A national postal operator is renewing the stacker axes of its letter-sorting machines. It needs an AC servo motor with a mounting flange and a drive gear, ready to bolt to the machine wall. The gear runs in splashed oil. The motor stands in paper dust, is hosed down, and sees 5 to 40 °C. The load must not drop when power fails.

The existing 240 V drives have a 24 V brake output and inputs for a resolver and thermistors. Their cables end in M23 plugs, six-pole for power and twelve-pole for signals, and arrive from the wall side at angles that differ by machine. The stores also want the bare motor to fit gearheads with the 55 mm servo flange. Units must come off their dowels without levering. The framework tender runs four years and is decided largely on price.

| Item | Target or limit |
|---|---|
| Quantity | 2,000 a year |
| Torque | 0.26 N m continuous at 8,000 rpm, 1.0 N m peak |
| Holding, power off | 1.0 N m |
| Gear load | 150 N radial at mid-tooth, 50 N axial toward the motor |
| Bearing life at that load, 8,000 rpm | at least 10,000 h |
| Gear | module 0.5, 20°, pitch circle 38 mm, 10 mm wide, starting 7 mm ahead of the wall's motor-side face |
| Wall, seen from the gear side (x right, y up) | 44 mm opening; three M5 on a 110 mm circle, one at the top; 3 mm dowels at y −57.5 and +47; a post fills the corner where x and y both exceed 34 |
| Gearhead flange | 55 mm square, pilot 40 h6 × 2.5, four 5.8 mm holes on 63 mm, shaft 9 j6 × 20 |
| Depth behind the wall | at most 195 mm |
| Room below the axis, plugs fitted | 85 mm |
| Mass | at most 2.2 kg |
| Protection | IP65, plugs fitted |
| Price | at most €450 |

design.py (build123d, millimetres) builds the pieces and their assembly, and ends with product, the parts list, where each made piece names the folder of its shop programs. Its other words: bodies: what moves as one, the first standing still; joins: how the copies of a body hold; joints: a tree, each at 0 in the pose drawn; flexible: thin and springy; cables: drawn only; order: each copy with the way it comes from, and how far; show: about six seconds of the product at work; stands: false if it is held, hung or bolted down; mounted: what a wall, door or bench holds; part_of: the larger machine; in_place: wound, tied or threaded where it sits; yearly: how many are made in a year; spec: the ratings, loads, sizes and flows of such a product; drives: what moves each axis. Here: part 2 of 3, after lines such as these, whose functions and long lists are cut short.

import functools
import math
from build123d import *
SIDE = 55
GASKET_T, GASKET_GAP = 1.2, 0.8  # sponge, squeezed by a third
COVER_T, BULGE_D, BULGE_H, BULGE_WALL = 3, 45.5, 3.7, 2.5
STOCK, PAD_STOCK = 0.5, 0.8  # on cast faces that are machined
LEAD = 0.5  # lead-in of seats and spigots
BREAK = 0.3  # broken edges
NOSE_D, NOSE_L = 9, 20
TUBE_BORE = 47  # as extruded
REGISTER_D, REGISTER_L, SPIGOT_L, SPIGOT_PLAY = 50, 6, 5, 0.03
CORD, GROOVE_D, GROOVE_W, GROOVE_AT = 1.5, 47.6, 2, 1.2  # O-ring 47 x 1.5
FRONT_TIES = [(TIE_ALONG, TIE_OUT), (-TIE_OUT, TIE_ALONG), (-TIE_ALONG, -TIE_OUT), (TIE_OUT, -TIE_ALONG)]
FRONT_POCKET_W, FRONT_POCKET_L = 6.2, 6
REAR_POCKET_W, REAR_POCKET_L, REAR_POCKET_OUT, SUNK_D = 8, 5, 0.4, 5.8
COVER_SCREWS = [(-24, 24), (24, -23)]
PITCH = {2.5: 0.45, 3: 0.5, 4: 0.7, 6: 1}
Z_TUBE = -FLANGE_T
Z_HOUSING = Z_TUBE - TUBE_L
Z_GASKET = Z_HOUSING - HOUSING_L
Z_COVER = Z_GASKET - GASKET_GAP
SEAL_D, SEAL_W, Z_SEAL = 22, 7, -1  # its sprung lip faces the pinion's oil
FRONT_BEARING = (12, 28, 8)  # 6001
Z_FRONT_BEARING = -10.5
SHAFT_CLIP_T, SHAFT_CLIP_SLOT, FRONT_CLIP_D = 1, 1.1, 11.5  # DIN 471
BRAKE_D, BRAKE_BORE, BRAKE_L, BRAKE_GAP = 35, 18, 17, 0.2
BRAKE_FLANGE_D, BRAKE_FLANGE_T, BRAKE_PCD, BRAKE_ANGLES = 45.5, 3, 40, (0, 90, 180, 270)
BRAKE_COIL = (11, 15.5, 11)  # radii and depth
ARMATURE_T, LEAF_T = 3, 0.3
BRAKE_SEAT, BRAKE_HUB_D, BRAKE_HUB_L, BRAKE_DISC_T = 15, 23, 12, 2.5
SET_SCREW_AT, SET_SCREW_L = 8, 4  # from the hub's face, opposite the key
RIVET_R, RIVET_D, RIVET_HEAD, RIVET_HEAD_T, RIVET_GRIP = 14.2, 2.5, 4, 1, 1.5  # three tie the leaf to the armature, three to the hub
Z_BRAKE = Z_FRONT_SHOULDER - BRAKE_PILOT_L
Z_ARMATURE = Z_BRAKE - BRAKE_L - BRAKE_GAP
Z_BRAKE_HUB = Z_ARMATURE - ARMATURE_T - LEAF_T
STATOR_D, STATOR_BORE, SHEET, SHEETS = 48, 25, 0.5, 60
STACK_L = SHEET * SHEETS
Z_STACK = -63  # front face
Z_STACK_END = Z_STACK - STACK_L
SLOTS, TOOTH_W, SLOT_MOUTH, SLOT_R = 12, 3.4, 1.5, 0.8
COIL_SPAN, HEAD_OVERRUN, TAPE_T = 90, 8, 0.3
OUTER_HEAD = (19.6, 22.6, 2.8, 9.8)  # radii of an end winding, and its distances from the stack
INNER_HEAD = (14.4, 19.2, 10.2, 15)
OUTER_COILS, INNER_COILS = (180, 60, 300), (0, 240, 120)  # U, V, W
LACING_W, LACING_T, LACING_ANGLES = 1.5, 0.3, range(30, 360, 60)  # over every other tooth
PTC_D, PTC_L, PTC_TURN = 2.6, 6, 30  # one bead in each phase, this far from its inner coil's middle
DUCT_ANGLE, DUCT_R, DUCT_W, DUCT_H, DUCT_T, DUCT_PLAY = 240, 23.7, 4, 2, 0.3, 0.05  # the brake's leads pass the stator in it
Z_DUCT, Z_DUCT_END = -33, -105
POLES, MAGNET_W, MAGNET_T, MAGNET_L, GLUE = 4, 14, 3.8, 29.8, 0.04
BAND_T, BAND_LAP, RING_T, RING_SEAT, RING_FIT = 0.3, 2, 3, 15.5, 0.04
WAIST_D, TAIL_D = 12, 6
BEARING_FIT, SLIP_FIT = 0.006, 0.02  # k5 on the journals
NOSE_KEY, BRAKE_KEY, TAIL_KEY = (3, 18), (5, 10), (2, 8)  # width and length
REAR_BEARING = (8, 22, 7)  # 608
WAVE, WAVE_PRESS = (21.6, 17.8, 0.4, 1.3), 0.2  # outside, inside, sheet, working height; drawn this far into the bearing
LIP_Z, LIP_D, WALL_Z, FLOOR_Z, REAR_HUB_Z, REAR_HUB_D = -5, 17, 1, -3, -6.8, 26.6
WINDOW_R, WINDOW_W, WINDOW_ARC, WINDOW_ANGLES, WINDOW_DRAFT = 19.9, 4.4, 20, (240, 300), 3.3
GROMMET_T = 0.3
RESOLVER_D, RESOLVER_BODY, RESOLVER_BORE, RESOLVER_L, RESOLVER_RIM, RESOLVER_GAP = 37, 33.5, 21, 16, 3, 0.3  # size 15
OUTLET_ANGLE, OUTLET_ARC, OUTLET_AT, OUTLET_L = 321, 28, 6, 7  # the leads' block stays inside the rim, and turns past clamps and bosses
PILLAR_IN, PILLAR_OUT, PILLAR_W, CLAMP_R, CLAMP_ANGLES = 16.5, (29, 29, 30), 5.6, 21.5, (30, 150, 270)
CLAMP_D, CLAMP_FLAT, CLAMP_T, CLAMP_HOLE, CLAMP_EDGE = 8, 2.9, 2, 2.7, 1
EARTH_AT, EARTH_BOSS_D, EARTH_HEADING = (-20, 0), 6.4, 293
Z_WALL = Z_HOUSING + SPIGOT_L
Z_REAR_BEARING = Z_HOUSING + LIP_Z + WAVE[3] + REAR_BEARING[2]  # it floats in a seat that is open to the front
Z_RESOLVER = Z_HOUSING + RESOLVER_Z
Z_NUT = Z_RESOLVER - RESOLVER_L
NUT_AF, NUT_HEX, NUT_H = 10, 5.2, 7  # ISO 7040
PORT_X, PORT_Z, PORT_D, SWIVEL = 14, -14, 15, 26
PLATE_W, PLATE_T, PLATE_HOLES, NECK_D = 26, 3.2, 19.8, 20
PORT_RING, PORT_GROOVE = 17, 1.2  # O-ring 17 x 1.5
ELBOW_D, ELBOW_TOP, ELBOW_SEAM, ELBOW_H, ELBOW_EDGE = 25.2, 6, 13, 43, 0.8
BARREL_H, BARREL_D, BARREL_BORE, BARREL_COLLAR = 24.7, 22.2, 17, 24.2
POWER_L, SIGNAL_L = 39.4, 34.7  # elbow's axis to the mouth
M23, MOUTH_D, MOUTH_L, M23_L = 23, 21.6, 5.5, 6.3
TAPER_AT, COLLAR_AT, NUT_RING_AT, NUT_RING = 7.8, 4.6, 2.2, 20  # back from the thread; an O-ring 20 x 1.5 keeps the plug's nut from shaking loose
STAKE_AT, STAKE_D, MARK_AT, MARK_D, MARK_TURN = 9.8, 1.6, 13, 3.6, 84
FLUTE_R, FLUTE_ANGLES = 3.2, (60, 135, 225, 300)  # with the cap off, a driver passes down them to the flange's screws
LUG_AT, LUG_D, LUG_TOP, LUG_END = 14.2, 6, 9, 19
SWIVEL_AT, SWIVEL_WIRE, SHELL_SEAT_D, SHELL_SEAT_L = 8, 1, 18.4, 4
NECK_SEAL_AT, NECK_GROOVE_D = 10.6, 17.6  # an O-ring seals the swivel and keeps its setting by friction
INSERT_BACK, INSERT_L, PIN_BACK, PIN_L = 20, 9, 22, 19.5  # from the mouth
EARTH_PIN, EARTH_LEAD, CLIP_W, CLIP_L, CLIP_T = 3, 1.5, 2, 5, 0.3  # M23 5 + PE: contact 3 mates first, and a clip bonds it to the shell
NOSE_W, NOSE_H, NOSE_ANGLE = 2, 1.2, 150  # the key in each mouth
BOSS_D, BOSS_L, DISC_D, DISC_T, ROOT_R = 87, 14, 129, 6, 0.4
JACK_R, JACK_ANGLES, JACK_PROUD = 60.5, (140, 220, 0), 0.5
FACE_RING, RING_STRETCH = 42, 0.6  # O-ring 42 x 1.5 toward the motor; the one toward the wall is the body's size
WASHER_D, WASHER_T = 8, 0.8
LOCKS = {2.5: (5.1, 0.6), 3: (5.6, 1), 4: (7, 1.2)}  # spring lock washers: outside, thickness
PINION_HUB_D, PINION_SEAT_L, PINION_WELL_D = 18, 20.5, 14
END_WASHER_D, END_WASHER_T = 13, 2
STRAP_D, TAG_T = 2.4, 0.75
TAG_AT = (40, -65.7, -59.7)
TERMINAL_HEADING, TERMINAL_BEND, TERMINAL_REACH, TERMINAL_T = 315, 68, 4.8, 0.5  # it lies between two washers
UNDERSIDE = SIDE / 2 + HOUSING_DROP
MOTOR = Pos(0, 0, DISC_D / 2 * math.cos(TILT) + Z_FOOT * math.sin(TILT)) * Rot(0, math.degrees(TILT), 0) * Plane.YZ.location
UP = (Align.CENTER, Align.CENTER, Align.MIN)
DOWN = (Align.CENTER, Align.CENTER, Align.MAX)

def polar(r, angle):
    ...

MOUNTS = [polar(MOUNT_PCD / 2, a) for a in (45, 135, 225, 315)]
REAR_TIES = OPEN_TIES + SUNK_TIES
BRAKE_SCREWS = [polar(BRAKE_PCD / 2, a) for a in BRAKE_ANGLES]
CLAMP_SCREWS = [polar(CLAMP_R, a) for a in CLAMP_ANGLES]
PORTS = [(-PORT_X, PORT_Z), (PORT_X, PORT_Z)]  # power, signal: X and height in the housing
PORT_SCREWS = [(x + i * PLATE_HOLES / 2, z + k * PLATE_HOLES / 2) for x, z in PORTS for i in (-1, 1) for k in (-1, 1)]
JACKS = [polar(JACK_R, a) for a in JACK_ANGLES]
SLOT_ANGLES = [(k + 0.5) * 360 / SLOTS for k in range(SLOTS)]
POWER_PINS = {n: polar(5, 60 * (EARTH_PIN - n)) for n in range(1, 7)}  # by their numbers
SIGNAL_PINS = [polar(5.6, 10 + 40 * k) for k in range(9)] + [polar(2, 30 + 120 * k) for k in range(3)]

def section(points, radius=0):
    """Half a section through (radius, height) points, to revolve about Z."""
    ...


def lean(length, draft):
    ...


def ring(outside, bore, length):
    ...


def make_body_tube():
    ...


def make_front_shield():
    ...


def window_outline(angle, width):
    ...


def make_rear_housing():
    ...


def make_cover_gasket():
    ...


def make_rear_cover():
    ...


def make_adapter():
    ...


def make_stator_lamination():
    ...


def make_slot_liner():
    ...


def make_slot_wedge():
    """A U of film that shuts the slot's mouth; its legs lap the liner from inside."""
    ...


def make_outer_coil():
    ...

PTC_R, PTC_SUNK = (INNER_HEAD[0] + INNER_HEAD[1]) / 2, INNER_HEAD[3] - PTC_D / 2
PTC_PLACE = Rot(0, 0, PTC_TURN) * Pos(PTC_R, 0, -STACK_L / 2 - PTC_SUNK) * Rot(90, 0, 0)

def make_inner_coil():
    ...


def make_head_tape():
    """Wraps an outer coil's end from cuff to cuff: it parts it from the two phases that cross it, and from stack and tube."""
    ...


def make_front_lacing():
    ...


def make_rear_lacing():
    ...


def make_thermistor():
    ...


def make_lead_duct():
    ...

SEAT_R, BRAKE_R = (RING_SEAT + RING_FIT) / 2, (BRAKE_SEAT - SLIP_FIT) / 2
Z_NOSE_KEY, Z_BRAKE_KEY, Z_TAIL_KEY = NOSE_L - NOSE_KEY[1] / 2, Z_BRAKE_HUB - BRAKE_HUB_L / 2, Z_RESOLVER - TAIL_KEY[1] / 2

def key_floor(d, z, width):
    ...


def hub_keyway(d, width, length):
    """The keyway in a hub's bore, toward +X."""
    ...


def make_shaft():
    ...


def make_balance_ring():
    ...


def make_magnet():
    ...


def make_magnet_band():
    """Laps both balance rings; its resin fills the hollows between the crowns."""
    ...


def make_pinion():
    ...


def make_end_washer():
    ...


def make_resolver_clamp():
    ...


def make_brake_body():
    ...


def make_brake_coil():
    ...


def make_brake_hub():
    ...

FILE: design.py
def make_brake_spring():
    with BuildPart() as leaf:
        add(ring(BRAKE_D - 1, BRAKE_HUB_D, LEAF_T))
        with PolarLocations(RIVET_R, 6):
            Hole(RIVET_D / 2)
    return leaf.part


def make_brake_armature():
    with BuildPart() as armature:
        add(ring(BRAKE_D, BRAKE_BORE, ARMATURE_T))
        with PolarLocations(RIVET_R, 3):
            Hole(RIVET_D / 2)
            Cylinder(RIVET_HEAD / 2 + 0.2, ARMATURE_T - RIVET_GRIP, align=UP, mode=Mode.SUBTRACT)
        with PolarLocations(RIVET_R, 3, 60):  # room for the hub's rivets
            Hole(RIVET_HEAD / 2 + 0.5)
    return armature.part


def make_brake_rivet():
    with BuildPart() as rivet:
        Cylinder(RIVET_D / 2, RIVET_GRIP + LEAF_T, align=UP)
        with Locations((0, 0, -RIVET_HEAD_T), (0, 0, RIVET_GRIP + LEAF_T)):
            Cylinder(RIVET_HEAD / 2, RIVET_HEAD_T, align=UP)
    return rivet.part


def make_resolver_stator():
    rim = (RESOLVER_D - SLIP_FIT) / 2
    with BuildPart() as stator:
        revolve(section([(RESOLVER_BORE / 2, 0), (rim - BREAK, 0), (rim, -BREAK), (rim, -RESOLVER_RIM), (RESOLVER_BODY / 2, -RESOLVER_RIM), (RESOLVER_BODY / 2, -RESOLVER_L), (RESOLVER_BORE / 2, -RESOLVER_L)]), Axis.Z)
        with BuildSketch(Plane.XZ.rotated((0, 0, OUTLET_ANGLE - OUTLET_ARC / 2))):
            with Locations((rim, -OUTLET_AT)):
                Rectangle(RESOLVER_RIM, OUTLET_L, align=Align.MAX)
        revolve(axis=Axis.Z, revolution_arc=OUTLET_ARC)
    return stator.part


def make_resolver_rotor():
    r, hub, bore = RESOLVER_BORE / 2 - RESOLVER_GAP, Z_REAR_BEARING - REAR_BEARING[2] - Z_RESOLVER, (TAIL_D + SLIP_FIT) / 2
    with BuildPart() as rotor:  # rotary transformer, then the wound stack
        revolve(section([(bore + BREAK, hub), (5.8, hub), (5.8, 0), (r, 0), (r, -5), (r - 2, -5), (r - 2, -8), (r, -8), (r, -13), (r - 2, -13), (r - 2, -RESOLVER_L), (bore, -RESOLVER_L), (bore, hub - BREAK)]), Axis.Z)
        with Locations((0, 0, -RESOLVER_L)):  # at its electrical zero
            add(hub_keyway(TAIL_D, TAIL_KEY[0], RESOLVER_L + hub), mode=Mode.SUBTRACT)
    return rotor.part


def make_connector_flange():
    with BuildPart() as flange:
        with BuildSketch():
            RectangleRounded(PLATE_W, PLATE_W, 3)
            with GridLocations(PLATE_HOLES, PLATE_HOLES, 2, 2):
                Circle(2.7 / 2, mode=Mode.SUBTRACT)
        extrude(amount=PLATE_T)
        Cylinder(NECK_D / 2, ELBOW_SEAM, align=UP)
        chamfer(flange.edges().sort_by(Axis.Z)[-1], LEAD)
        Cylinder(PORT_D / 2, ELBOW_SEAM, align=UP, mode=Mode.SUBTRACT)
        add(ring(PORT_RING + 4, PORT_RING, PORT_GROOVE), mode=Mode.SUBTRACT)
        add(swivel_groove(), mode=Mode.SUBTRACT)
        with Locations((0, 0, NECK_SEAL_AT - GROOVE_W / 2)):
            add(ring(NECK_D + 1, NECK_GROOVE_D, GROOVE_W), mode=Mode.SUBTRACT)
    return flange.part


def swivel_groove():
    """For the snap ring that keeps the elbow on its neck: deep in the neck, half a wire in the elbow."""
    return Pos(0, 0, SWIVEL_AT - SWIVEL_WIRE / 2) * ring(NECK_D + SWIVEL_WIRE, NECK_D - 2 * SWIVEL_WIRE, SWIVEL_WIRE)


def make_swivel_ring():
    with BuildPart() as snap:
        with BuildSketch(Plane.XZ):
            with Locations((NECK_D / 2, 0)):
                RectangleRounded(SWIVEL_WIRE, SWIVEL_WIRE, 0.2)
        revolve(axis=Axis.Z, revolution_arc=335)
    return snap.part


def seam_profile(gap):
    """The elbow's side of the seam with its cap, seen from the side."""
    low = BARREL_H + BARREL_D / 2 + 1.9 + gap
    with BuildSketch(Plane.XZ) as side:
        Polygon((-SIDE, 0), (SIDE, 0), (SIDE, low), (6.4 - gap, low), (3.6 - gap, ELBOW_SEAM + gap), (-SIDE, ELBOW_SEAM + gap), align=None)
        fillet(side.vertices().filter_by_position(Axis.X, 0, ELBOW_D / 2), 4)
    return side.sketch


@functools.cache
def elbow_housing():
    """Elbow and cap as one: the upright barrel with the lug for its clamp screw."""
    with BuildPart() as housing:
        with Locations((0, 0, ELBOW_TOP)):
            Cylinder(ELBOW_D / 2, ELBOW_H - ELBOW_TOP, align=UP)
        fillet(housing.edges().sort_by(Axis.Z)[-1], ELBOW_EDGE)
        with BuildSketch(Plane.XY.offset(LUG_TOP)):
            with Locations((2 - LUG_AT, 0)):
                SlotCenterToCenter(4, LUG_D)
        extrude(amount=LUG_END - LUG_TOP)
        with Locations((-LUG_AT, 0, LUG_END)):  # a channel for the driver
            Cylinder(LUG_D / 2 + 0.6, ELBOW_H, align=UP, mode=Mode.SUBTRACT)
        revolve(section([(0, 0), (NECK_D / 2 + 0.01, 0), (NECK_D / 2 + 0.01, ELBOW_SEAM), (BARREL_BORE / 2 + 0.5, ELBOW_SEAM), (BARREL_BORE / 2 + 0.5, ELBOW_H - 3), (0, ELBOW_H - 3)]), Axis.Z, mode=Mode.SUBTRACT)
    return housing.part


def elbow(length, marked=False):
    end, collar, groove = length - MOUTH_L - M23_L, BARREL_COLLAR / 2, NUT_RING / 2
    with BuildPart() as body:
        add(elbow_housing())
        extrude(seam_profile(0), amount=ELBOW_D, both=True, mode=Mode.INTERSECT)
        with BuildPart(mode=Mode.PRIVATE) as barrel:
            with BuildSketch(Plane.XZ):
                with Locations((0, BARREL_H)):
                    Polygon((0, 0), (end, 0), (end, M23 / 2), (end - LEAD, M23 / 2), (end - LEAD, groove), (end - NUT_RING_AT, groove), (end - NUT_RING_AT, collar), (end - COLLAR_AT, collar), (end - TAPER_AT, BARREL_D / 2), (0, BARREL_D / 2), align=None)
            revolve(axis=Axis((0, 0, BARREL_H), (1, 0, 0)))
            Cylinder(ELBOW_D / 2 - 0.5, ELBOW_H, align=UP, mode=Mode.SUBTRACT)
        add(barrel.part)
        with Locations(*[polar(PLATE_HOLES / math.sqrt(2), a) for a in FLUTE_ANGLES]):
            Cylinder(FLUTE_R, ELBOW_H, align=UP, mode=Mode.SUBTRACT)
        with Locations(Location((0, 0, BARREL_H), (0, 90, 0))):
            Cylinder(PORT_D / 2, end, align=UP, mode=Mode.SUBTRACT)
            with Locations((0, 0, end)):
                Cylinder(BARREL_BORE / 2, end - length + INSERT_BACK, align=DOWN, mode=Mode.SUBTRACT)
                Cylinder(SHELL_SEAT_D / 2, SHELL_SEAT_L, align=DOWN, mode=Mode.SUBTRACT)
        add(swivel_groove(), mode=Mode.SUBTRACT)
        for at, d in [(STAKE_AT, STAKE_D), (MARK_AT, MARK_D)][: 1 + marked]:  # the stakes that hold the insert, and the ejector marks
            with Locations(*[Location((end - at, 0, BARREL_H), (side * MARK_TURN, 0, 0)) * Pos(0, 0, BARREL_D / 2 - 0.5) for side in (-1, 1)]):
                Cylinder(d / 2, 1, align=UP, mode=Mode.SUBTRACT)
        with Locations((-LUG_AT, 0, 0)):
            Cylinder(2.5 / 2, ELBOW_SEAM, align=UP, mode=Mode.SUBTRACT)
    return body.part


def make_power_elbow():
    return elbow(POWER_L, marked=True)


def make_signal_elbow():
    return elbow(SIGNAL_L)


def make_elbow_cap():
    with BuildPart() as cap:
        add(elbow_housing())
        extrude(seam_profile(0.04), amount=ELBOW_D, both=True, mode=Mode.SUBTRACT)
        with Locations((-LUG_AT, 0, 0)):
            Cylinder(2.7 / 2, LUG_END, align=UP, mode=Mode.SUBTRACT)
    return cap.part


def make_connector_shell():
    """M23 x 1 male thread and the plain mouth, which ends at z = 0."""
    root, back = M23 / 2 - 0.6, -MOUTH_L - M23_L
    crests = [p for k in range(int(M23_L)) for p in ((M23 / 2, -MOUTH_L - k - 0.5), (root, -MOUTH_L - k - 1))]
    with BuildPart() as shell:
        revolve(section([(MOUTH_D / 2 - 1, 0), (MOUTH_D / 2 - BREAK, 0), (MOUTH_D / 2, -BREAK), (MOUTH_D / 2, -MOUTH_L), *crests, (root, back), (SHELL_SEAT_D / 2, back), (SHELL_SEAT_D / 2, back - SHELL_SEAT_L),
                         (BARREL_BORE / 2, back - SHELL_SEAT_L), (BARREL_BORE / 2, back + 1), (MOUTH_D / 2 - 1, back + 1)]), Axis.Z)
        with Locations(Location((*polar(MOUTH_D / 2 - 1, NOSE_ANGLE), back + 1), NOSE_ANGLE) * Pos(-NOSE_H, 0)):
            Box(NOSE_H + 0.3, NOSE_W, -back - 2, align=(Align.MIN, Align.CENTER, Align.MIN))
    return shell.part


def insert(pins, d):
    with BuildPart() as body:
        with BuildSketch():
            Circle(BARREL_BORE / 2)
            with Locations(*pins):
                Circle(d / 2, mode=Mode.SUBTRACT)
        extrude(amount=INSERT_L)
    return body.part


def contact(d, barrel, length=PIN_L):
    with BuildPart() as pin:
        revolve(section([(0, 0), (barrel / 2, 0), (barrel / 2, PIN_BACK - INSERT_BACK + INSERT_L), (d / 2, PIN_BACK - INSERT_BACK + INSERT_L), (d / 2, length - d / 2), (d / 4, length), (0, length)]), Axis.Z)
    return pin.part


def make_power_insert():
    with BuildPart() as body:
        add(insert(POWER_PINS.values(), 3))
        with Locations(POWER_PINS[EARTH_PIN]):
            Box(BARREL_BORE / 2, CLIP_W, CLIP_L, align=(Align.MIN, Align.CENTER, Align.MIN), mode=Mode.SUBTRACT)
    return body.part


def make_earth_clip():
    """A hairpin between the earth contact and the barrel."""
    inner, outer = POWER_PINS[EARTH_PIN][0] + 3 / 2, math.sqrt(BARREL_BORE**2 - CLIP_W**2) / 2
    with BuildPart() as clip:
        with BuildSketch(Plane.XZ):
            with Locations(((inner + outer) / 2, CLIP_L / 2)):
                SlotOverall(CLIP_L, outer - inner, rotation=90)
                SlotOverall(CLIP_L - 2 * CLIP_T, outer - inner - 2 * CLIP_T, rotation=90, mode=Mode.SUBTRACT)
            with Locations(((inner + outer) / 2, CLIP_L)):
                Rectangle(CLIP_W + 1, CLIP_W + 0.5, mode=Mode.SUBTRACT)
        extrude(amount=CLIP_W / 2, both=True)
    return clip.part


def make_signal_insert():
    return insert(SIGNAL_PINS, 1.8)


def make_power_pin():
    return contact(2, 3)


def make_earth_pin():
    return contact(2, 3, PIN_L + EARTH_LEAD)


def make_signal_pin():
    return contact(1, 1.8)


# ================================================================ Standard parts

HEADS = {2.5: (4.5, 2), 3: (5.5, 2.5), 4: (7, 3)}  # ISO 4762: head and key


def socket(size, top, depth):
    with BuildPart() as recess:
        with BuildSketch(Plane.XY.offset(top)):
            RegularPolygon(size / 2, 6, major_radius=False)
        extrude(amount=-depth)
    return recess.part


def shank(d, length):
    return [(0, -length), (0.38 * d, -length), (d / 2, 0.12 * d - length), (d / 2, 0)]


def make_cap_screw(d, length):
    head, key = HEADS[d]
    with BuildPart() as screw:
        revolve(section([*shank(d, length), (head / 2, 0), (head / 2, 0.9 * d), (head / 2 - 0.1 * d, d), (0, d)]), Axis.Z)
        add(socket(key, d, 0.55 * d), mode=Mode.SUBTRACT)
    return screw.part


def make_adapter_screw():
    d = 4
    with BuildPart() as screw:
        add(make_cap_screw(d, 20))
        with BuildSketch(Plane.XY.offset(0.1 * d)):  # the head's straight knurl
            with PolarLocations(HEADS[d][0] / 2, 26):
                RegularPolygon(0.2, 4)
        extrude(amount=d, mode=Mode.SUBTRACT)
    return screw.part


def make_pan_screw(d, length, head, high):
    with BuildPart() as screw:
        revolve(section([*shank(d, length), (head / 2, 0), (head / 2, 0.45 * high), (0.42 * head, 0.8 * high), (0.29 * head, high), (0, high)]), Axis.Z)
        with Locations(*[Location((0, 0, high), (0, 0, a)) for a in (0, 90)]):
            Box(0.55 * head, 0.12 * head, 0.6 * high, align=DOWN, mode=Mode.SUBTRACT)
    return screw.part


def make_set_screw(length):
    with BuildPart() as screw:
        revolve(section([*shank(3, length), (0, 0)]), Axis.Z)
        add(socket(1.5, 0, 2.3), mode=Mode.SUBTRACT)
    return screw.part


def make_resolver_nut():
    with BuildPart() as nut:
        with BuildSketch():
            RegularPolygon(NUT_AF / 2, 6, major_radius=False)
        extrude(amount=NUT_H)
        r = NUT_AF / 2
        revolve(section([(TAIL_D / 2, 0), (r, 0), (r + 0.8, 0.62), (r + 0.8, NUT_HEX - 0.62), (r, NUT_HEX), (r - 0.3, NUT_HEX), (r - 1, NUT_H), (TAIL_D / 2, NUT_H)]), Axis.Z, mode=Mode.INTERSECT)
    return nut.part


def make_lock_washer(d):
    outside, thick = LOCKS[d]
    with BuildPart() as washer:
        add(ring(outside, d + 0.1, thick))
        with Locations(Location((outside / 2, 0, thick / 2), (30, 0, 0))):
            Box(d, 0.3, d, mode=Mode.SUBTRACT)
    return washer.part


def bearing_ring(size, outer):
    bore, outside, width = size
    split, ball = bore / 2 + 0.16 * (outside - bore), 0.28 * (outside - bore)
    with BuildPart() as race:
        if outer:  # with balls, cage and shields
            r = outside / 2
            revolve(section([(split + 0.05, BREAK), (r - 1.8, BREAK), (r - 1.8, 0), (r - BREAK, 0), (r, BREAK), (r, width - BREAK), (r - BREAK, width), (r - 1.8, width), (r - 1.8, width - BREAK), (split + 0.05, width - BREAK)]), Axis.Z)
        else:
            r = bore / 2
            revolve(section([(r, BREAK), (r + BREAK, 0), (split, 0), (split, width), (r + BREAK, width), (r, width - BREAK)]), Axis.Z)
        with Locations((0, 0, width / 2)):  # the balls' track, and its raceway in the inner ring
            Torus((bore + outside) / 4, ball / 2 + (0 if outer else SLIP_FIT), mode=Mode.ADD if outer else Mode.SUBTRACT)
    return race.part


def make_o_ring(bore):
    with BuildPart() as seal:
        Torus((bore + CORD) / 2, CORD / 2)
    return seal.part


def make_lead_grommet():
    """A short length of sleeving, pressed oval in a window of the bearing wall."""
    width = WINDOW_W + 2 * lean(STOCK, WINDOW_DRAFT) - GLUE
    with BuildPart() as grommet:
        extrude(window_outline(0, width), amount=FLOOR_Z - SPIGOT_L, taper=-WINDOW_DRAFT)
        extrude(window_outline(0, width - 2 * GROMMET_T), amount=FLOOR_Z - SPIGOT_L, taper=-WINDOW_DRAFT, mode=Mode.SUBTRACT)
    return grommet.part


def make_shaft_seal():
    """Open toward +Z, with the sprung lip; grease is packed between this and the dust lip at the back."""
    r, h, w = FRONT_BEARING[0] / 2, (SEAL_D - FRONT_BEARING[0]) / 2, SEAL_W
    case = [(0.93, 0), (1, 0.1), (1, 0.9), (0.93, 1), (0.76, 1), (0.72, 0.95), (0.72, 0.28)]
    lip = [(0.3, 0.28), (0.25, 0.42), (0.3, 0.56), (0.3, 0.76), (0.36, 0.8), (0.36, 0.88), (0.3, 0.95), (0.23, 0.95), (0, 0.72), (0.205, 0.28), (0.21, 0.18), (0, 0.1), (0, 0.04), (0.22, 0)]
    with BuildPart() as seal:
        revolve(section([*[(r + a * h, b * w) for a, b in case], *[(r + a * w, b * w) for a, b in lip]]), Axis.Z)
    return seal.part


def make_wave_washer():
    outside, inside, sheet, high = WAVE
    rims = [Edge.make_spline([(*polar(d / 2, a), (high + WAVE_PRESS - sheet) / 2 * (1 + math.cos(math.radians(3 * a)))) for a in range(0, 360, 10)], periodic=True) for d in (inside, outside)]
    with BuildPart() as washer:
        extrude(Face.make_surface_from_curves(*rims), amount=sheet, dir=(0, 0, 1))
    return washer.part


def make_shaft_circlip(groove, hole, gap):
    inner, lug, wide = groove / 2, 3.3, 1.8
    across = gap / 2 + hole
    with BuildPart() as clip:
        with BuildSketch() as flat:
            with Locations((0, 0.2 * wide)):
                Circle(inner + 0.8 * wide)
            with Locations((-across, -0.6 * inner), (across, -0.6 * inner)):
                Rectangle(2 * hole, inner + lug, align=(Align.CENTER, Align.MAX))
            Circle(inner + lug, mode=Mode.INTERSECT)
            Circle(inner, mode=Mode.SUBTRACT)
            Rectangle(gap, inner + 2 * lug, align=(Align.CENTER, Align.MAX), mode=Mode.SUBTRACT)
            fillet(flat.vertices(), 0.15 * wide)
            down = math.sqrt((inner + lug - hole) ** 2 - across**2)
            with Locations((-across, -down), (across, -down)):
                Circle(hole / 2, mode=Mode.SUBTRACT)
        extrude(amount=SHAFT_CLIP_T)
    return clip.part


def make_key(width, length):
    with BuildPart() as key:
        with BuildSketch():
            SlotOverall(length, width)
        extrude(amount=width)
        chamfer(key.faces().sort_by(Axis.Z)[0].edges() + key.faces().sort_by(Axis.Z)[-1].edges(), 0.2)
    return key.part


TAG_RING, TAG_HOLE, TAG_NECK, CRIMP_D, CRIMP_L, SLEEVE_D, SLEEVE_L = 5.7, 3.2, 4.2, 3.3, 4.8, 5.2, 12


def make_ring_terminal():
    with BuildPart() as terminal:
        with BuildSketch():
            Circle(TAG_RING / 2)
            Rectangle(TAG_NECK + 0.6, 0.85 * CRIMP_D, align=(Align.MIN, Align.CENTER))
            Circle(TAG_HOLE / 2, mode=Mode.SUBTRACT)
        extrude(amount=TAG_T)
        with BuildSketch(Plane.YZ.offset(TAG_NECK)):
            with Locations((0, CRIMP_D / 2)):
                Circle(CRIMP_D / 2)
                Circle(CRIMP_D / 2 - TAG_T, mode=Mode.SUBTRACT)
        extrude(amount=CRIMP_L)
    return terminal.part


def make_tag_sleeve():
    """Heat-shrink over the crimp, along the terminal's X."""
    with BuildPart() as sleeve:
        with BuildSketch(Plane.XZ):
            with Locations((TAG_NECK, CRIMP_D / 2)):
                Polygon((0, CRIMP_D / 2), (CRIMP_L, CRIMP_D / 2), (CRIMP_L + 1, STRAP_D / 2), (SLEEVE_L, STRAP_D / 2), (SLEEVE_L, STRAP_D / 2 + 0.5), (SLEEVE_L - 2, SLEEVE_D / 2), (0, SLEEVE_D / 2), align=None)
        revolve(axis=Axis((0, 0, CRIMP_D / 2), (1, 0, 0)))
    return sleeve.part


TERMINAL_LEG = Pos(TERMINAL_REACH, 0, 0) * Rot(0, -TERMINAL_BEND, 0)
TERMINAL_END = 8.5


def make_strap_terminal():
    with BuildPart() as terminal:
        with BuildSketch():
            Circle(4)
            Rectangle(TERMINAL_REACH, CRIMP_D, align=(Align.MIN, Align.CENTER))
            Circle(4.3 / 2, mode=Mode.SUBTRACT)
        extrude(amount=TERMINAL_T)
        with Locations(TERMINAL_LEG):
            Box(TERMINAL_END - CRIMP_L + 1, CRIMP_D, TERMINAL_T, align=(Align.MIN, Align.CENTER, Align.MIN))
        with Locations(TERMINAL_LEG * Location((TERMINAL_END, 0, TERMINAL_T - CRIMP_D / 2), (0, 90, 0))):
            Cylinder(CRIMP_D / 2 + 0.2, CRIMP_L, align=DOWN)
            Cylinder(STRAP_D / 2, CRIMP_L, align=DOWN, mode=Mode.SUBTRACT)
    return terminal.part


# ================================================================ Places, in the motor frame


def fore(z, x=0, y=0, turn=0):
    """A place whose own z points to the front."""
    return MOTOR * Pos(x, y, z) * Rot(0, 0, turn)


def aft(z, x=0, y=0, turn=0):
    """A place whose own z points to the rear."""
    return fore(z, x, y, turn) * Rot(180, 0, 0)


def keyed(d, z, key):
    return MOTOR * key_floor(d, z, key[0]).location


def underside(x, z):
    """On the housing's underside: its own z points down, its x to the front."""
    return Plane((x, -UNDERSIDE, Z_HOUSING + z), x_dir=(0, 0, 1), z_dir=(0, -1, 0)).location


POWER, SIGNAL = (underside(*port) * Rot(0, 0, -SWIVEL) for port in PORTS)
POWER_MOUTH, SIGNAL_MOUTH = (place * Plane((length, 0, BARREL_H), x_dir=(0, 1, 0), z_dir=(1, 0, 0)).location for place, length in ((POWER, POWER_L), (SIGNAL, SIGNAL_L)))
EARTH_LUG = Pos(*EARTH_AT, Z_HOUSING + FLOOR_Z) * Rot(0, 0, EARTH_HEADING) * Rot(180, 0, 0)
STRAP_LUG = Pos(*MOUNTS[3], Z_TUBE - WASHER_T) * Rot(0, 0, TERMINAL_HEADING) * Rot(180, 0, 0)
Z_LOCKS = [Z_TUBE - WASHER_T] * 3 + [Z_TUBE - 2 * WASHER_T - TERMINAL_T]  # of each adapter screw's lock washer
TAG = Plane(TAG_AT, x_dir=(0, 1, -0.1), z_dir=(1, 0, 0)).location


def point(place, *xyz):
    return (place * Pos(*xyz)).position


def way(*xyz):
    return list(point(MOTOR, *xyz) - MOTOR.position)


def lead(d, finish, *corners):
    """A wire along straight runs between corners, bent no tighter than 3.2 diameters."""
    corners = [point(MOTOR, *c) for c in corners]
    runs = [b - a for a, b in zip(corners, corners[1:])]
    through = [(corners[0], runs[0])]
    for corner, before, after in zip(corners[1:], runs, runs[1:]):
        back = max(3.2 * d * math.tan(math.radians(before.get_angle(after)) / 2), min(0.3 * before.length, 0.3 * after.length, 2))
        through += [(corner - before.normalized() * back, before), (corner + after.normalized() * back, after)]
    through.append((corners[-1], runs[-1]))
    return {"d": d, "finish": finish, "through": [["frame", list(p), list(v.normalized())] for p, v in through]}


PHASE_D, BRAKE_WIRE_D, SIGNAL_D, LINK_D = 1.5, 1.2, 0.9, 0.8  # 0.5, 0.25 and 0.14 mm2 in PTFE; sleeved winding wire
# Each lead has a service loop in the resolver chamber, and is drawn taut


def to_pin(mouth, pin):
    """The last two corners of a lead: down the elbow, and into the back of its pin."""
    back = point(mouth, *pin, -PIN_BACK)
    length = POWER_L if mouth is POWER_MOUTH else SIGNAL_L
    return point(mouth, *pin, -length - 0.65 * pin[1]), back


def behind(r, angle, away):
    """A place this far behind the stack."""
    return (*polar(r, angle), Z_STACK_END - away)


def along(track, a, b):
    """Corners from one angle to another on a track (radius, distance from the stack) round the rear end windings."""
    steps = max(round(abs(b - a) / 15), 1)
    return [behind(track[0], a + (b - a) * k / steps, track[1]) for k in range(steps + 1)]


def on_coil(angle):
    """Where the wire leaves the coil that has a side at this angle: the crown of an outer coil, the flank of an inner one."""
    if any((angle - middle) % 360 in (COIL_SPAN / 2, 360 - COIL_SPAN / 2) for middle in OUTER_COILS):
        return behind((OUTER_HEAD[0] + OUTER_HEAD[1]) / 2, angle, OUTER_HEAD[3] + TAPE_T)
    return behind(INNER_HEAD[1], angle, (INNER_HEAD[2] + INNER_HEAD[3]) / 2)


def link(a, b, track):
    """A sleeved wire from coil to coil, laced down behind the outer end windings, round the inner ones."""
    step = math.copysign(12, b - a)
    return lead(LINK_D, "white rubber", on_coil(a), *along(track, a + step, b - step), on_coil(b))


# Every coil is entered at its side 45 degrees past its middle and left at the side 45 before it, so the line ends stand 120 electrical degrees apart
LINE_U, LINE_V, LINE_W = (middle + COIL_SPAN / 2 for middle in (OUTER_COILS[0], *INNER_COILS[1:]))  # 225, 285, 165
STAR = INNER_COILS[0] - COIL_SPAN / 2  # the end of U
LINK_TRACKS, PHASE_TRACK, PTC_TRACK = ((20.4, 14.2), (21.5, 13.2), (22.2, 12)), (20.3, 11.1), (PTC_R, INNER_HEAD[3] + 0.5)
Z_TURN = Z_WALL + 2  # from here the leads run straight through their windows

def make_cables():
    cables = []
    u, v, w = polar(20.8, 231), polar(20.2, 249), polar(19.5, 240)
    for colour, pin, run, corners in (("black", 1, u, [on_coil(LINE_U), behind(22, LINE_U + 2, 14), (*u, Z_TURN)]),
                                      ("brown", 2, v, [on_coil(LINE_V), behind(PHASE_TRACK[0], LINE_V - 13, PHASE_TRACK[1]), (*v, Z_STACK_END - PHASE_TRACK[1])]),
                                      ("grey", 6, w, [on_coil(LINE_W), *along(PHASE_TRACK, LINE_W + 13, 218), behind(20.3, 240, PHASE_TRACK[1]), (*w, Z_TURN)])):
        corner, end = to_pin(POWER_MOUTH, POWER_PINS[pin])
        cables.append(lead(PHASE_D, f"{colour} rubber", *corners, (*run, corner.Z), corner, end))
    for line, track in zip((LINE_U, LINE_V, LINE_W), (0, 1, 2)):  # from the end of a phase's first coil to the start of its second, opposite
        cables.append(link(line - COIL_SPAN, line - 180, LINK_TRACKS[track]))
    for line in (LINE_V, LINE_W):  # the ends of V and W join the star point
        cables.append(link(line - 180 - COIL_SPAN, STAR, LINK_TRACKS[0]))
    for side, pin, colour in ((-1, 4, "red"), (1, 5, "blue")):
        corner, end = to_pin(POWER_MOUTH, POWER_PINS[pin])
        angle, z = DUCT_ANGLE + 1.6 * side, Z_BRAKE - BRAKE_FLANGE_T - 3
        duct, run = polar(DUCT_R, angle), polar(21.1, DUCT_ANGLE + 3 * side)
        cables.append(lead(BRAKE_WIRE_D, f"{colour} rubber", (*polar(BRAKE_D / 2, angle), z), (*duct, z), (*duct, Z_DUCT_END - 3), (*run, Z_TURN), (*run, corner.Z), corner, end))
    corner, end = to_pin(POWER_MOUTH, POWER_PINS[EARTH_PIN])
    crimp = [point(EARTH_LUG, TAG_NECK + CRIMP_L + x, 0, CRIMP_D / 2) for x in (0, 3.5)]
    cables.append(lead(PHASE_D, "green rubber", *crimp, (-PORT_X - 2, -UNDERSIDE + 10, corner.Z + 1), corner, end))
    for k, (pin, colour) in enumerate(zip((3, 4, 10, 9, 2, 1), ("red", "black", "yellow", "blue", "white", "orange"))):
        x, y = polar(RESOLVER_D / 2, OUTLET_ANGLE + 8 * (k % 3 - 1))
        z = Z_RESOLVER - OUTLET_AT - (1.5 if k < 3 else 4)
        cables.append(lead(SIGNAL_D, f"{colour} rubber", (x, y, z), (x + 0.5, y - 7, z), *to_pin(SIGNAL_MOUTH, SIGNAL_PINS[pin])))
    beads = sorted(middle + PTC_TURN for middle in INNER_COILS)  # in series
    for a, b in zip(beads, beads[1:]):
        cables.append(lead(SIGNAL_D, "yellow rubber", *along(PTC_TRACK, a + 6, b - 6)))
    for angle, pin, corners in ((WINDOW_ANGLES[1] - 3, 6, along(PTC_TRACK, beads[-1] + 6, beads[-1] + 12)), (WINDOW_ANGLES[1] + 3, 7, along(PTC_TRACK, beads[0] - 6, -36))):
        corner, end = to_pin(SIGNAL_MOUTH, SIGNAL_PINS[pin])
        run = polar(WINDOW_R + 0.6, angle)
        cables.append(lead(SIGNAL_D, "blue rubber", *corners, (*run, Z_STACK_END - PTC_TRACK[1] - 1), (*run, corner.Z), corner, end))
    first = [point(STRAP_LUG * TERMINAL_LEG, TERMINAL_END + x, 0, TERMINAL_T - CRIMP_D / 2) for x in (0, 9)]
    last = [point(TAG, x, 0, CRIMP_D / 2) for x in (TAG_NECK + SLEEVE_L + 8, TAG_NECK + CRIMP_L)]
    cables.append(lead(STRAP_D, "black rubber", *first, *last))
    return cables


if __name__ == "__main__":
    stator_lamination, slot_liner, magnet, balance_ring = make_stator_lamination(), make_slot_liner(), make_magnet(), make_balance_ring()
    thermistor, front_lacing, rear_lacing, nut_ring = make_thermistor(), make_front_lacing(), make_rear_lacing(), make_o_ring(NUT_RING)
    outer_coil, inner_coil, resolver_clamp, ring_terminal = make_outer_coil(), make_inner_coil(), make_resolver_clamp(), make_ring_terminal()
    connector_flange, elbow_cap, connector_shell, power_pin, signal_pin = make_connector_flange(), make_elbow_cap(), make_connector_shell(), make_power_pin(), make_signal_pin()
    body_ring, port_ring, washer, lock_washer, jack_screw = make_o_ring(TUBE_BORE), make_o_ring(PORT_RING), ring(WASHER_D, 4.3, WASHER_T), make_lock_washer(4), make_set_screw(DISC_T)
    m3x10, m3x30, m25x6, m25x8, m25x10 = (make_cap_screw(*size) for size in ((3, 10), (3, 30), (2.5, 6), (2.5, 8), (2.5, 10)))
    adapter_screw, port_washer, slot_wedge, head_tape = make_adapter_screw(), make_lock_washer(2.5), make_slot_wedge(), make_head_tape()
    port_screw, brake_rivet, swivel_ring, lead_grommet = make_pan_screw(2.5, 8, 5, 2.1), make_brake_rivet(), make_swivel_ring(), make_lead_grommet()
    z_middle, z_groove, z_nut_ring = Z_STACK - STACK_L / 2, GROOVE_AT + GROOVE_W / 2, -MOUTH_L - M23_L - (NUT_RING_AT + LEAD) / 2
    assembly = Compound(children=[
        fore(Z_TUBE) * make_body_tube(),  # Body tube-1
        fore(0) * make_front_shield(),  # Front shield-1
        fore(Z_HOUSING) * make_rear_housing(),  # Rear housing-1
        fore(Z_GASKET - (GASKET_GAP + GASKET_T) / 2) * make_cover_gasket(),  # Cover gasket-1
        fore(Z_COVER) * make_rear_cover(),  # Rear cover-1
        *[fore(z) * body_ring for z in (Z_TUBE - z_groove, Z_HOUSING + z_groove)],  # Body O-ring
        *[fore(-FRONT_POCKET_L, *at) * m3x10 for at in FRONT_TIES],  # Front tie screw
        *[aft(Z_GASKET + REAR_POCKET_L, *at) * m3x30 for at in REAR_TIES],  # Rear tie screw
        *[aft(Z_COVER - COVER_T, *at) * m3x10 for at in COVER_SCREWS],  # Cover screw
        fore(0) * make_adapter(),  # Adapter-1
        fore(PORT_GROOVE / 2) * make_o_ring(FACE_RING),  # Adapter O-ring-1
        fore(BOSS_L + DISC_T - PORT_GROOVE / 2) * body_ring,  # Wall O-ring-1
        *[aft(BOSS_L - JACK_PROUD, *at) * jack_screw for at in JACKS],  # Jacking screw
        *[aft(z, *at) * washer for z, at in [*((Z_TUBE, at) for at in MOUNTS), (Z_LOCKS[3] + WASHER_T, MOUNTS[3])]],  # Washer
        *[aft(z, *at) * lock_washer for z, at in zip(Z_LOCKS, MOUNTS)],  # Lock washer
        *[aft(z - LOCKS[4][1], *at) * adapter_screw for z, at in zip(Z_LOCKS, MOUNTS)],  # Adapter screw
        MOTOR * STRAP_LUG * make_strap_terminal(),  # Strap terminal-1
        MOTOR * TAG * ring_terminal,  # Strap tag-1
        MOTOR * TAG * make_tag_sleeve(),  # Tag sleeve-1
        *[fore(Z_STACK_END + k * SHEET) * stator_lamination for k in range(SHEETS)],  # Stator lamination
        *[fore(z_middle, turn=a) * slot_liner for a in SLOT_ANGLES],  # Slot liner
        *[fore(z_middle, turn=a) * slot_wedge for a in SLOT_ANGLES],  # Slot wedge
        *[end(z, turn=a) * head_tape for a in OUTER_COILS for end, z in ((fore, Z_STACK), (aft, Z_STACK_END))],  # Head tape
        *[fore(z_middle, turn=a) * outer_coil for a in OUTER_COILS],  # Outer coil
        *[fore(z_middle, turn=a) * inner_coil for a in INNER_COILS],  # Inner coil
        *[fore(z_middle, turn=a) * PTC_PLACE * thermistor for a in INNER_COILS],  # Thermistor
        *[fore(Z_STACK, turn=a) * front_lacing for a in LACING_ANGLES],  # Front lacing
        *[aft(Z_STACK_END, turn=a) * rear_lacing for a in LACING_ANGLES],  # Rear lacing
        fore(Z_DUCT_END, *polar(DUCT_R, DUCT_ANGLE), DUCT_ANGLE) * make_lead_duct(),  # Lead duct-1
        fore(0) * make_shaft(),  # Shaft-1
        *[place * balance_ring for place in (aft(Z_STACK + RING_T), fore(Z_STACK_END - RING_T))],  # Balance ring
        *[fore(z_middle, turn=k * 360 / POLES) * magnet for k in range(POLES)],  # Magnet
        fore(Z_STACK_END) * make_magnet_band(),  # Magnet band-1
        fore(Z_SEAL - SEAL_W) * make_shaft_seal(),  # Shaft seal-1
        aft(Z_FRONT_BEARING) * bearing_ring(FRONT_BEARING, True),  # Front bearing outer ring-1
        aft(Z_FRONT_BEARING) * bearing_ring(FRONT_BEARING, False),  # Front bearing inner ring-1
        fore(Z_FRONT_BEARING) * make_shaft_circlip(FRONT_CLIP_D, 1.7, 3.3),  # Front circlip-1
        aft(Z_REAR_BEARING) * bearing_ring(REAR_BEARING, True),  # Rear bearing outer ring-1
        aft(Z_REAR_BEARING) * bearing_ring(REAR_BEARING, False),  # Rear bearing inner ring-1
        fore(Z_HOUSING + LIP_Z) * make_wave_washer(),  # Wave washer-1
        *[fore(Z_WALL, turn=a) * lead_grommet for a in WINDOW_ANGLES],  # Lead grommet
        aft(Z_BRAKE) * make_brake_body(),  # Brake body-1
        aft(Z_BRAKE - BRAKE_L + BRAKE_COIL[2]) * make_brake_coil(),  # Brake coil-1
        *[aft(Z_BRAKE - BRAKE_FLANGE_T, *at) * m25x8 for at in BRAKE_SCREWS],  # Brake screw
        aft(Z_BRAKE_HUB, turn=90) * make_brake_hub(),  # Brake hub-1
        aft(Z_ARMATURE - ARMATURE_T, turn=90) * make_brake_spring(),  # Brake leaf-1
        aft(Z_ARMATURE, turn=90) * make_brake_armature(),  # Brake armature-1
        *[aft(Z_ARMATURE - ARMATURE_T + (0 if k % 2 else RIVET_GRIP), *polar(RIVET_R, 90 + 60 * k)) * brake_rivet for k in range(6)],  # Brake rivet
        keyed(BRAKE_SEAT, Z_BRAKE_KEY, BRAKE_KEY) * make_key(*BRAKE_KEY),  # Brake key-1
        fore(Z_BRAKE_HUB - SET_SCREW_AT, 0, -BRAKE_R - SET_SCREW_L) * Rot(90, 0, 0) * make_set_screw(SET_SCREW_L),  # Hub screw-1
        keyed(TAIL_D, Z_TAIL_KEY, TAIL_KEY) * make_key(*TAIL_KEY),  # Resolver key-1
        fore(Z_RESOLVER) * make_resolver_stator(),  # Resolver stator-1
        fore(Z_RESOLVER, turn=90) * make_resolver_rotor(),  # Resolver rotor-1
        aft(Z_NUT) * make_resolver_nut(),  # Resolver nut-1
        *[aft(Z_RESOLVER - RESOLVER_RIM, *polar(CLAMP_R, a), a) * resolver_clamp for a in CLAMP_ANGLES],  # Resolver clamp
        *[aft(Z_RESOLVER - RESOLVER_RIM - CLAMP_T, *at) * m25x6 for at in CLAMP_SCREWS],  # Clamp screw
        MOTOR * EARTH_LUG * ring_terminal,  # Earth terminal-1
        MOTOR * EARTH_LUG * Pos(0, 0, TAG_T) * make_lock_washer(3),  # Earth washer-1
        MOTOR * EARTH_LUG * Pos(0, 0, TAG_T + LOCKS[3][1]) * make_pan_screw(3, 8, 5.6, 2.4),  # Earth screw-1
        *[MOTOR * underside(*port) * Pos(0, 0, PORT_GROOVE / 2) * port_ring for port in PORTS],  # Connector O-ring
        MOTOR * underside(*PORTS[0]) * connector_flange,  # Power connector flange-1
        MOTOR * underside(*PORTS[1]) * connector_flange,  # Signal connector flange-1
        *[MOTOR * underside(*at) * Pos(0, 0, PLATE_T) * port_washer for at in PORT_SCREWS],  # Connector washer
        *[MOTOR * underside(*at) * Pos(0, 0, PLATE_T + LOCKS[2.5][1]) * port_screw for at in PORT_SCREWS],  # Connector screw
        *[MOTOR * underside(*port) * Pos(0, 0, NECK_SEAL_AT) * port_ring for port in PORTS],  # Swivel O-ring
        MOTOR * POWER * Pos(0, 0, SWIVEL_AT) * swivel_ring,  # Power connector ring-1
        MOTOR * SIGNAL * Pos(0, 0, SWIVEL_AT) * swivel_ring,  # Signal connector ring-1
        MOTOR * POWER * make_power_elbow(),  # Power connector elbow-1
        MOTOR * POWER_MOUTH * connector_shell,  # Power connector shell-1
        MOTOR * POWER_MOUTH * Pos(0, 0, -INSERT_BACK) * make_power_insert(),  # Power connector insert-1
        *[MOTOR * POWER_MOUTH * Pos(*at, -PIN_BACK) * power_pin for n, at in POWER_PINS.items() if n != EARTH_PIN],  # Power connector pin
        MOTOR * POWER_MOUTH * Pos(*POWER_PINS[EARTH_PIN], -PIN_BACK) * make_earth_pin(),  # Power connector earth pin-1
        MOTOR * POWER_MOUTH * Pos(0, 0, -INSERT_BACK) * make_earth_clip(),  # Power connector earth clip-1
        MOTOR * POWER_MOUTH * Pos(0, 0, z_nut_ring) * nut_ring,  # Power connector nut ring-1
        MOTOR * SIGNAL * make_signal_elbow(),  # Signal connector elbow-1
        MOTOR * SIGNAL_MOUTH * connector_shell,  # Signal connector shell-1
        MOTOR * SIGNAL_MOUTH * Pos(0, 0, -INSERT_BACK) * make_signal_insert(),  # Signal connector insert-1
        *[MOTOR * SIGNAL_MOUTH * Pos(*at, -PIN_BACK) * signal_pin for at in SIGNAL_PINS],  # Signal connector pin
        MOTOR * SIGNAL_MOUTH * Pos(0, 0, z_nut_ring) * nut_ring,  # Signal connector nut ring-1
        MOTOR * POWER * elbow_cap,  # Power connector cap-1
        MOTOR * SIGNAL * elbow_cap,  # Signal connector cap-1
        *[MOTOR * place * Pos(-LUG_AT, 0, LUG_END) * m25x10 for place in (POWER, SIGNAL)],  # Elbow screw
        keyed(NOSE_D, Z_NOSE_KEY, NOSE_KEY) * make_key(*NOSE_KEY),  # Pinion key-1
        fore(0, turn=90) * make_pinion(),  # Pinion-1
        fore(PINION_SEAT_L) * make_end_washer(),  # End washer-1
        fore(PINION_SEAT_L + END_WASHER_T) * make_cap_screw(3, 8),  # Pinion screw-1
    ])


def copies(name, count):
    return [f"{name}-{k + 1}" for k in range(count)]


def made(folder, material, finish):
    return {"folder": folder, "material": material, "finish": finish}


def bought(name, material, finish, grams, **more):
    return {"bought": name, "material": material, "finish": finish, "grams": grams, **more}


def female(d, at, z0, z1):
    return {"male": False, "d": d, "pitch": PITCH[d], "from": [*at, z0], "to": [*at, z1]}


def put(names, direction, travel):
    return {"put": [names] if isinstance(names, str) else names, "from": direction, "travel": travel}


FRONT, REAR, BELOW, ABOVE = way(0, 0, 1), way(0, 0, -1), way(0, -1, 0), way(0, 1, 0)
STATOR_SHEETS, LINERS, MAGNETS = copies("Stator lamination", SHEETS), copies("Slot liner", SLOTS), copies("Magnet", POLES)
OUTERS, INNERS, WEDGES, TAPES = copies("Outer coil", 3), copies("Inner coil", 3), copies("Slot wedge", SLOTS), copies("Head tape", 6)
COILS, BEADS, STITCHES = OUTERS + INNERS, copies("Thermistor", 3), copies("Front lacing", len(LACING_ANGLES)) + copies("Rear lacing", len(LACING_ANGLES))
LOCKED = [("Pinion screw", 1, "Shaft-1"), ("Brake screw", len(BRAKE_SCREWS), "Front shield-1"), ("Hub screw", 1, "Brake hub-1"), ("Clamp screw", 3, "Rear housing-1"), ("Front tie screw", 4, "Body tube-1"), ("Rear tie screw", 4, "Body tube-1"),
          ("Cover screw", 2, "Rear housing-1"), ("Jacking screw", len(JACKS), "Adapter-1")]
POWER_UNIT = ["Power connector elbow-1", "Power connector shell-1", "Power connector insert-1", "Power connector nut ring-1", "Power connector earth clip-1"]
SIGNAL_UNIT = ["Signal connector elbow-1", "Signal connector shell-1", "Signal connector insert-1", "Signal connector nut ring-1"]
POWER_CONTACTS, SIGNAL_CONTACTS = [*copies("Power connector pin", len(POWER_PINS) - 1), "Power connector earth pin-1"], copies("Signal connector pin", len(SIGNAL_PINS))
ARMATURE = ["Brake hub-1", "Brake leaf-1", "Brake armature-1", *copies("Brake rivet", 6)]
BRAKE_NAME = "permanent-magnet holding brake 1 N m, 24 V 10 W, 35 x 35, flange 45.5"
POWER_NAME, SIGNAL_NAME = "M23 angled power receptacle, 6 pins (5 + PE), 630 V 28 A", "M23 angled signal receptacle, 12 pins, 160 V 7 A"
FRONT_BEARING_NAME, REAR_BEARING_NAME = "ball bearing 6001-2Z/C3, 12 x 28 x 8", "ball bearing 608-2Z/C3, 8 x 22 x 7"  # C3 leaves the balls room on pressed journals and a warm shaft
RESOLVER_NAME = "frameless resolver size 15, 1 pole pair, 7 V 10 kHz"
WIRE_NAME = "enamelled copper winding wire 0.4 mm, class H, 80 turns"
LUG_THREAD = [female(2.5, (-LUG_AT, 0), ELBOW_SEAM, LUG_TOP)]
HUB_THREAD = [{"male": False, "d": 3, "pitch": PITCH[3], "from": [-BRAKE_HUB_D / 2, 0, SET_SCREW_AT], "to": [-BRAKE_SEAT / 2, 0, SET_SCREW_AT]}]
LACING_NAME = "braided polyester lacing tape 1.5 x 0.3, class F"
YELLOW = "#b3a071 steel"

product = {
    "name": "AC servo motor with brake, resolver and adapter flange",
    "yearly": 2000,
    "pieces": {
        "Body tube": made("body_tube", "aluminium 6063-T6", "black paint"),
        "Front shield": made("front_shield", "aluminium A380", "black paint"),
        "Rear housing": made("rear_housing", "aluminium A380", "black paint"),
        "Rear cover": made("rear_cover", "aluminium A380", "black paint"),
        "Cover gasket": made("cover_gasket", "foam", "black rubber"),  # closed-cell silicone sponge
        "Adapter": made("adapter", "aluminium 6061-T6", "#141416 anodised aluminium"),
        "Stator lamination": made("stator_lamination", "electrical steel M400-50A", "steel"),
        "Slot liner": made("slot_liner", "PET", "white plastic") | {"flexible": True},  # liners and wedges are class F laminate, polyester film between fleeces
        "Slot wedge": made("slot_wedge", "PET", "white plastic") | {"flexible": True},
        "Shaft": made("shaft", "steel C45", "bright steel"),
        "Balance ring": made("balance_ring", "brass C360", "brass"),
        "Resolver clamp": made("resolver_clamp", "structural steel S355", "zinc steel"),
        "Pinion": made("pinion", "steel C45", "bright steel"),
        "End washer": made("end_washer", "steel DC01", "zinc steel"),
        "Outer coil": bought(WIRE_NAME, "copper", "copper", 13),  # only the wire is bought; each coil is wound here, and drawn solid
        "Inner coil": bought(WIRE_NAME + ", long head", "copper", "copper", 14),
        "Thermistor": bought("triplet PTC thermistor 140 C, DIN 44082, sleeved for reinforced insulation", "epoxy", "blue plastic", 0.1),
        "Magnet": bought("NdFeB loaf magnet N38UH, 14 x 3.8 x 29.8, crown R10, magnetised through its thickness", "neodymium", "nickel", 9),
        "Magnet band": bought("glass-fibre banding tape 0.3 mm, resin impregnated", "glass fibre", "#c9b26b plastic", 2.3),
        "Head tape": bought("glass-fibre insulating tape 0.15 mm, half lapped, class H", "glass fibre", "#c9b26b plastic", 0.6),
        "Front lacing": bought(LACING_NAME, "polyester", "white plastic", 0.02),  # one cord runs round each end; it is drawn stitch by stitch
        "Rear lacing": bought(LACING_NAME + ", over the leads", "polyester", "white plastic", 0.02),
        "Lead duct": bought("varnished glass-fibre sleeving 2.7 x 0.3, class H, 72 long, pressed oval", "glass fibre", "#c9b26b plastic", 0.3),
        "Brake body": bought(BRAKE_NAME + ", magnet body", "steel", "zinc steel", 83),
        "Brake coil": bought(BRAKE_NAME + ", magnet body", "copper", "copper", 22),
        "Brake hub": bought(BRAKE_NAME + ", armature hub", "steel", "bright steel", 30, threads=HUB_THREAD),
        "Brake leaf": bought(BRAKE_NAME + ", armature hub", "spring steel", "blackened steel", 1.1),
        "Brake armature": bought(BRAKE_NAME + ", armature hub", "steel", "bright steel", 14.5),
        "Brake rivet": bought(BRAKE_NAME + ", armature hub", "steel", "zinc steel", 0.27),
        "Resolver stator": bought(RESOLVER_NAME + ", stator", "steel", "stainless steel", 48),
        "Resolver rotor": bought(RESOLVER_NAME + ", rotor", "steel", "steel", 24),
        "Power connector flange": bought(POWER_NAME, "zinc", "black paint", 16),
        "Power connector ring": bought(POWER_NAME, "spring steel", "bright steel", 0.4, flexible=True),
        "Power connector cap": bought(POWER_NAME, "zinc", "black paint", 36),
        "Power connector elbow": bought(POWER_NAME, "zinc", "black paint", 28, threads=LUG_THREAD),
        "Power connector shell": bought(POWER_NAME, "brass", YELLOW, 9),
        "Power connector insert": bought(POWER_NAME, "PBT", "black plastic", 2.5),
        "Power connector pin": bought(POWER_NAME, "brass", "gold", 0.8),
        "Power connector earth pin": bought(POWER_NAME, "brass", "gold", 0.8),
        "Power connector earth clip": bought(POWER_NAME, "phosphor bronze", "tin", 0.05),
        "Power connector nut ring": bought(POWER_NAME, "rubber FKM", "black rubber", 0.2),
        "Signal connector nut ring": bought(SIGNAL_NAME, "rubber FKM", "black rubber", 0.2),
        "Signal connector flange": bought(SIGNAL_NAME, "zinc", "black paint", 16),
        "Signal connector ring": bought(SIGNAL_NAME, "spring steel", "bright steel", 0.4, flexible=True),
        "Signal connector cap": bought(SIGNAL_NAME, "zinc", "black paint", 36),
        "Signal connector elbow": bought(SIGNAL_NAME, "zinc", "black paint", 24, threads=LUG_THREAD),
        "Signal connector shell": bought(SIGNAL_NAME, "brass", YELLOW, 9),
        "Signal connector insert": bought(SIGNAL_NAME, "PBT", "black plastic", 2.5),
        "Signal connector pin": bought(SIGNAL_NAME, "brass", "gold", 0.3),
        "Front bearing outer ring": bought(FRONT_BEARING_NAME, "steel", "bright steel", 16),
        "Front bearing inner ring": bought(FRONT_BEARING_NAME, "steel", "bright steel", 6),
        "Rear bearing outer ring": bought(REAR_BEARING_NAME, "steel", "bright steel", 9),
        "Rear bearing inner ring": bought(REAR_BEARING_NAME, "steel", "bright steel", 3),
        "Shaft seal": bought("rotary shaft seal 12 x 22 x 7, type AS, fkm", "rubber FKM", "brown rubber", 4.1),
        "Lead grommet": bought("silicone insulating sleeving 8 x 0.3, class H, 8 long", "silicone", "#a8402c rubber", 0.1),
        "Body O-ring": {"bought": "ORING 47x1.5"},
        "Adapter O-ring": {"bought": "ORING 42x1.5"},
        "Wall O-ring": {"bought": "ORING 47x1.5"},
        "Connector O-ring": {"bought": "ORING 17x1.5"},
        "Swivel O-ring": {"bought": "ORING 17x1.5"},
        "Wave washer": bought("wave spring washer for bearing 608, 21.6 x 17.8 x 0.4, 2.1 high when free, 70 N at 1.3", "spring steel", "bright steel", 0.37, flexible=True),
        "Front circlip": bought("shaft circlip DIN 471 12 x 1, groove 11.5 x 1.1", "spring steel", "blackened spring steel", 0.5, flexible=True),
        "Pinion key": bought("parallel key DIN6885 A 3 x 3 x 18, steel C45", "steel C45", "bright steel", 1.2),
        "Brake key": bought("parallel key DIN6885 A 5 x 5 x 10, steel C45", "steel C45", "bright steel", 1.7),
        "Resolver key": bought("parallel key DIN6885 A 2 x 2 x 8, steel C45", "steel C45", "bright steel", 0.24),
        "Front tie screw": {"bought": "ISO4762 M3x10", "finish": "blackened steel"},
        "Rear tie screw": {"bought": "ISO4762 M3x30", "finish": "black paint"},
        "Cover screw": {"bought": "ISO4762 M3x10", "finish": "black paint"},
        "Adapter screw": {"bought": "ISO4762 M4x20", "finish": "stainless steel"},
        "Jacking screw": {"bought": "ISO4026 M3x6", "finish": "stainless steel"},
        "Brake screw": {"bought": "ISO4762 M2.5x8"},
        "Hub screw": {"bought": "ISO4026 M3x4"},
        "Clamp screw": {"bought": "ISO4762 M2.5x6"},
        "Earth screw": {"bought": "ISO7045 M3x8"},
        "Connector screw": {"bought": "ISO7045 M2.5x8", "finish": "black paint"},
        "Elbow screw": {"bought": "ISO4762 M2.5x10", "finish": "black paint"},
        "Pinion screw": {"bought": "ISO4762 M3x8"},
        "Resolver nut": {"bought": "ISO7040 M6"},
        "Washer": bought("small washer M4, 4.3 x 8 x 0.8, 300 HV", "stainless steel", "stainless steel", 0.23),
        "Lock washer": bought("spring lock washer M4, DIN 7980, 4.1 x 7 x 1.2", "stainless steel", "stainless steel", 0.23),
        "Earth washer": bought("spring lock washer M3, DIN 7980, 3.1 x 5.6 x 1", "spring steel", "zinc steel", 0.12),
        "Connector washer": bought("spring lock washer M2.5, DIN 127 B, 2.6 x 5.1 x 0.6", "spring steel", "black paint", 0.07),
        "Earth terminal": bought("crimp ring terminal M3, bare, 0.5-1.5 mm2", "copper, tinned", "tin", 0.42),
        "Strap terminal": bought("angled crimp ring terminal M4, bare, 0.5-1.5 mm2", "copper, tinned", "tin", 0.5),
        "Strap tag": bought("crimp ring terminal M3, sleeved, 0.5-1.5 mm2", "copper, tinned", "tin", 0.42),
        "Tag sleeve": bought("crimp ring terminal M3, sleeved, 0.5-1.5 mm2", "pvc", "black plastic", 0.2),
    },
    "bodies": {
        "frame": ["Body tube-1"],
        "rotor": ["Shaft-1", *copies("Balance ring", 2), *MAGNETS, "Magnet band-1", "Front bearing inner ring-1", "Rear bearing inner ring-1", "Front circlip-1", *ARMATURE, "Brake key-1", "Hub screw-1",
                  "Resolver key-1", "Resolver rotor-1", "Resolver nut-1", "Pinion key-1", "Pinion-1", "End washer-1", "Pinion screw-1"],
    },
    "joins": [
        *[[a, b, "weld"] for a, b in zip(STATOR_SHEETS, STATOR_SHEETS[1:])],  # four seams down the grooves; the stack is then ground as one, not sheet by sheet
        *[[sheet, "Body tube-1", "press"] for sheet in STATOR_SHEETS],  # the tube is shrunk on
        *[[liner, STATOR_SHEETS[SHEETS // 2], "glue"] for liner in LINERS],  # the impregnating resin bonds them to every sheet
        *[[name, films[SLOT_ANGLES.index((a + side * COIL_SPAN / 2) % 360)], "glue"] for name, a in zip(COILS, OUTER_COILS + INNER_COILS) for side in (-1, 1) for films in (LINERS, WEDGES)],
        *[[bead, name, "glue"] for bead, name in zip(BEADS, INNERS)],
        *[[tape, OUTERS[k // 2], "glue"] for k, tape in enumerate(TAPES)],
        *[[stitch, INNERS[INNER_COILS.index(round(a / 120) * 120 % 360)], "tie"] for stitch, a in zip(STITCHES, [*LACING_ANGLES] * 2)],
        ["Lead duct-1", "Body tube-1", "glue"],
        *[[screw, part, "glue"] for name, count, part in LOCKED for screw in copies(name, count)],  # thread locker
        ["Brake hub-1", "Shaft-1", "glue"],  # a wicking retainer takes up the play of bore and key once the gap is set
        *[[name, "Shaft-1", "press"] for name in (*copies("Balance ring", 2), "Front bearing inner ring-1", "Rear bearing inner ring-1")],
        *[[name, "Shaft-1", "glue"] for name in MAGNETS],
        *[["Magnet band-1", name, "glue"] for name in (*MAGNETS, *copies("Balance ring", 2))],
        ["Shaft seal-1", "Front shield-1", "press"],
        *[[name, "Adapter-1", "press"] for name in ("Adapter O-ring-1", "Wall O-ring-1")],  # stretched over the inner wall of each groove
        *[[name, "Rear housing-1", "glue"] for name in copies("Lead grommet", 2)],
        *[[part, barrel, how] for barrel, shell, holder, *_ in (POWER_UNIT, SIGNAL_UNIT) for part, how in ((shell, "press"), (holder, "crimp"))],  # two stakes hold each insert
        *[[pin, holder, "press"] for holder, pins in ((POWER_UNIT[2], POWER_CONTACTS), (SIGNAL_UNIT[2], SIGNAL_CONTACTS)) for pin in pins],  # each pin is crimped to its lead and then latches in the insert
    ],
    "joints": [{"name": "shaft", "type": "hinge", "on": "frame", "moves": "rotor", "at": list(point(MOTOR, 0, 0, Z_FRONT_BEARING)), "axis": FRONT}],
    # 0.38 mWb a pole and 160 turns a phase give 0.25 N m an ampere, 1.26 N m at 5 A, and 124 V at 8000 rpm; the brake holds four times the rated torque
    "drives": [{"joint": "shaft", "by": ["Inner coil-1", "Magnet-1"], "rated": 0.26, "peak": 1.0, "speed": 48000, "brake": True}],
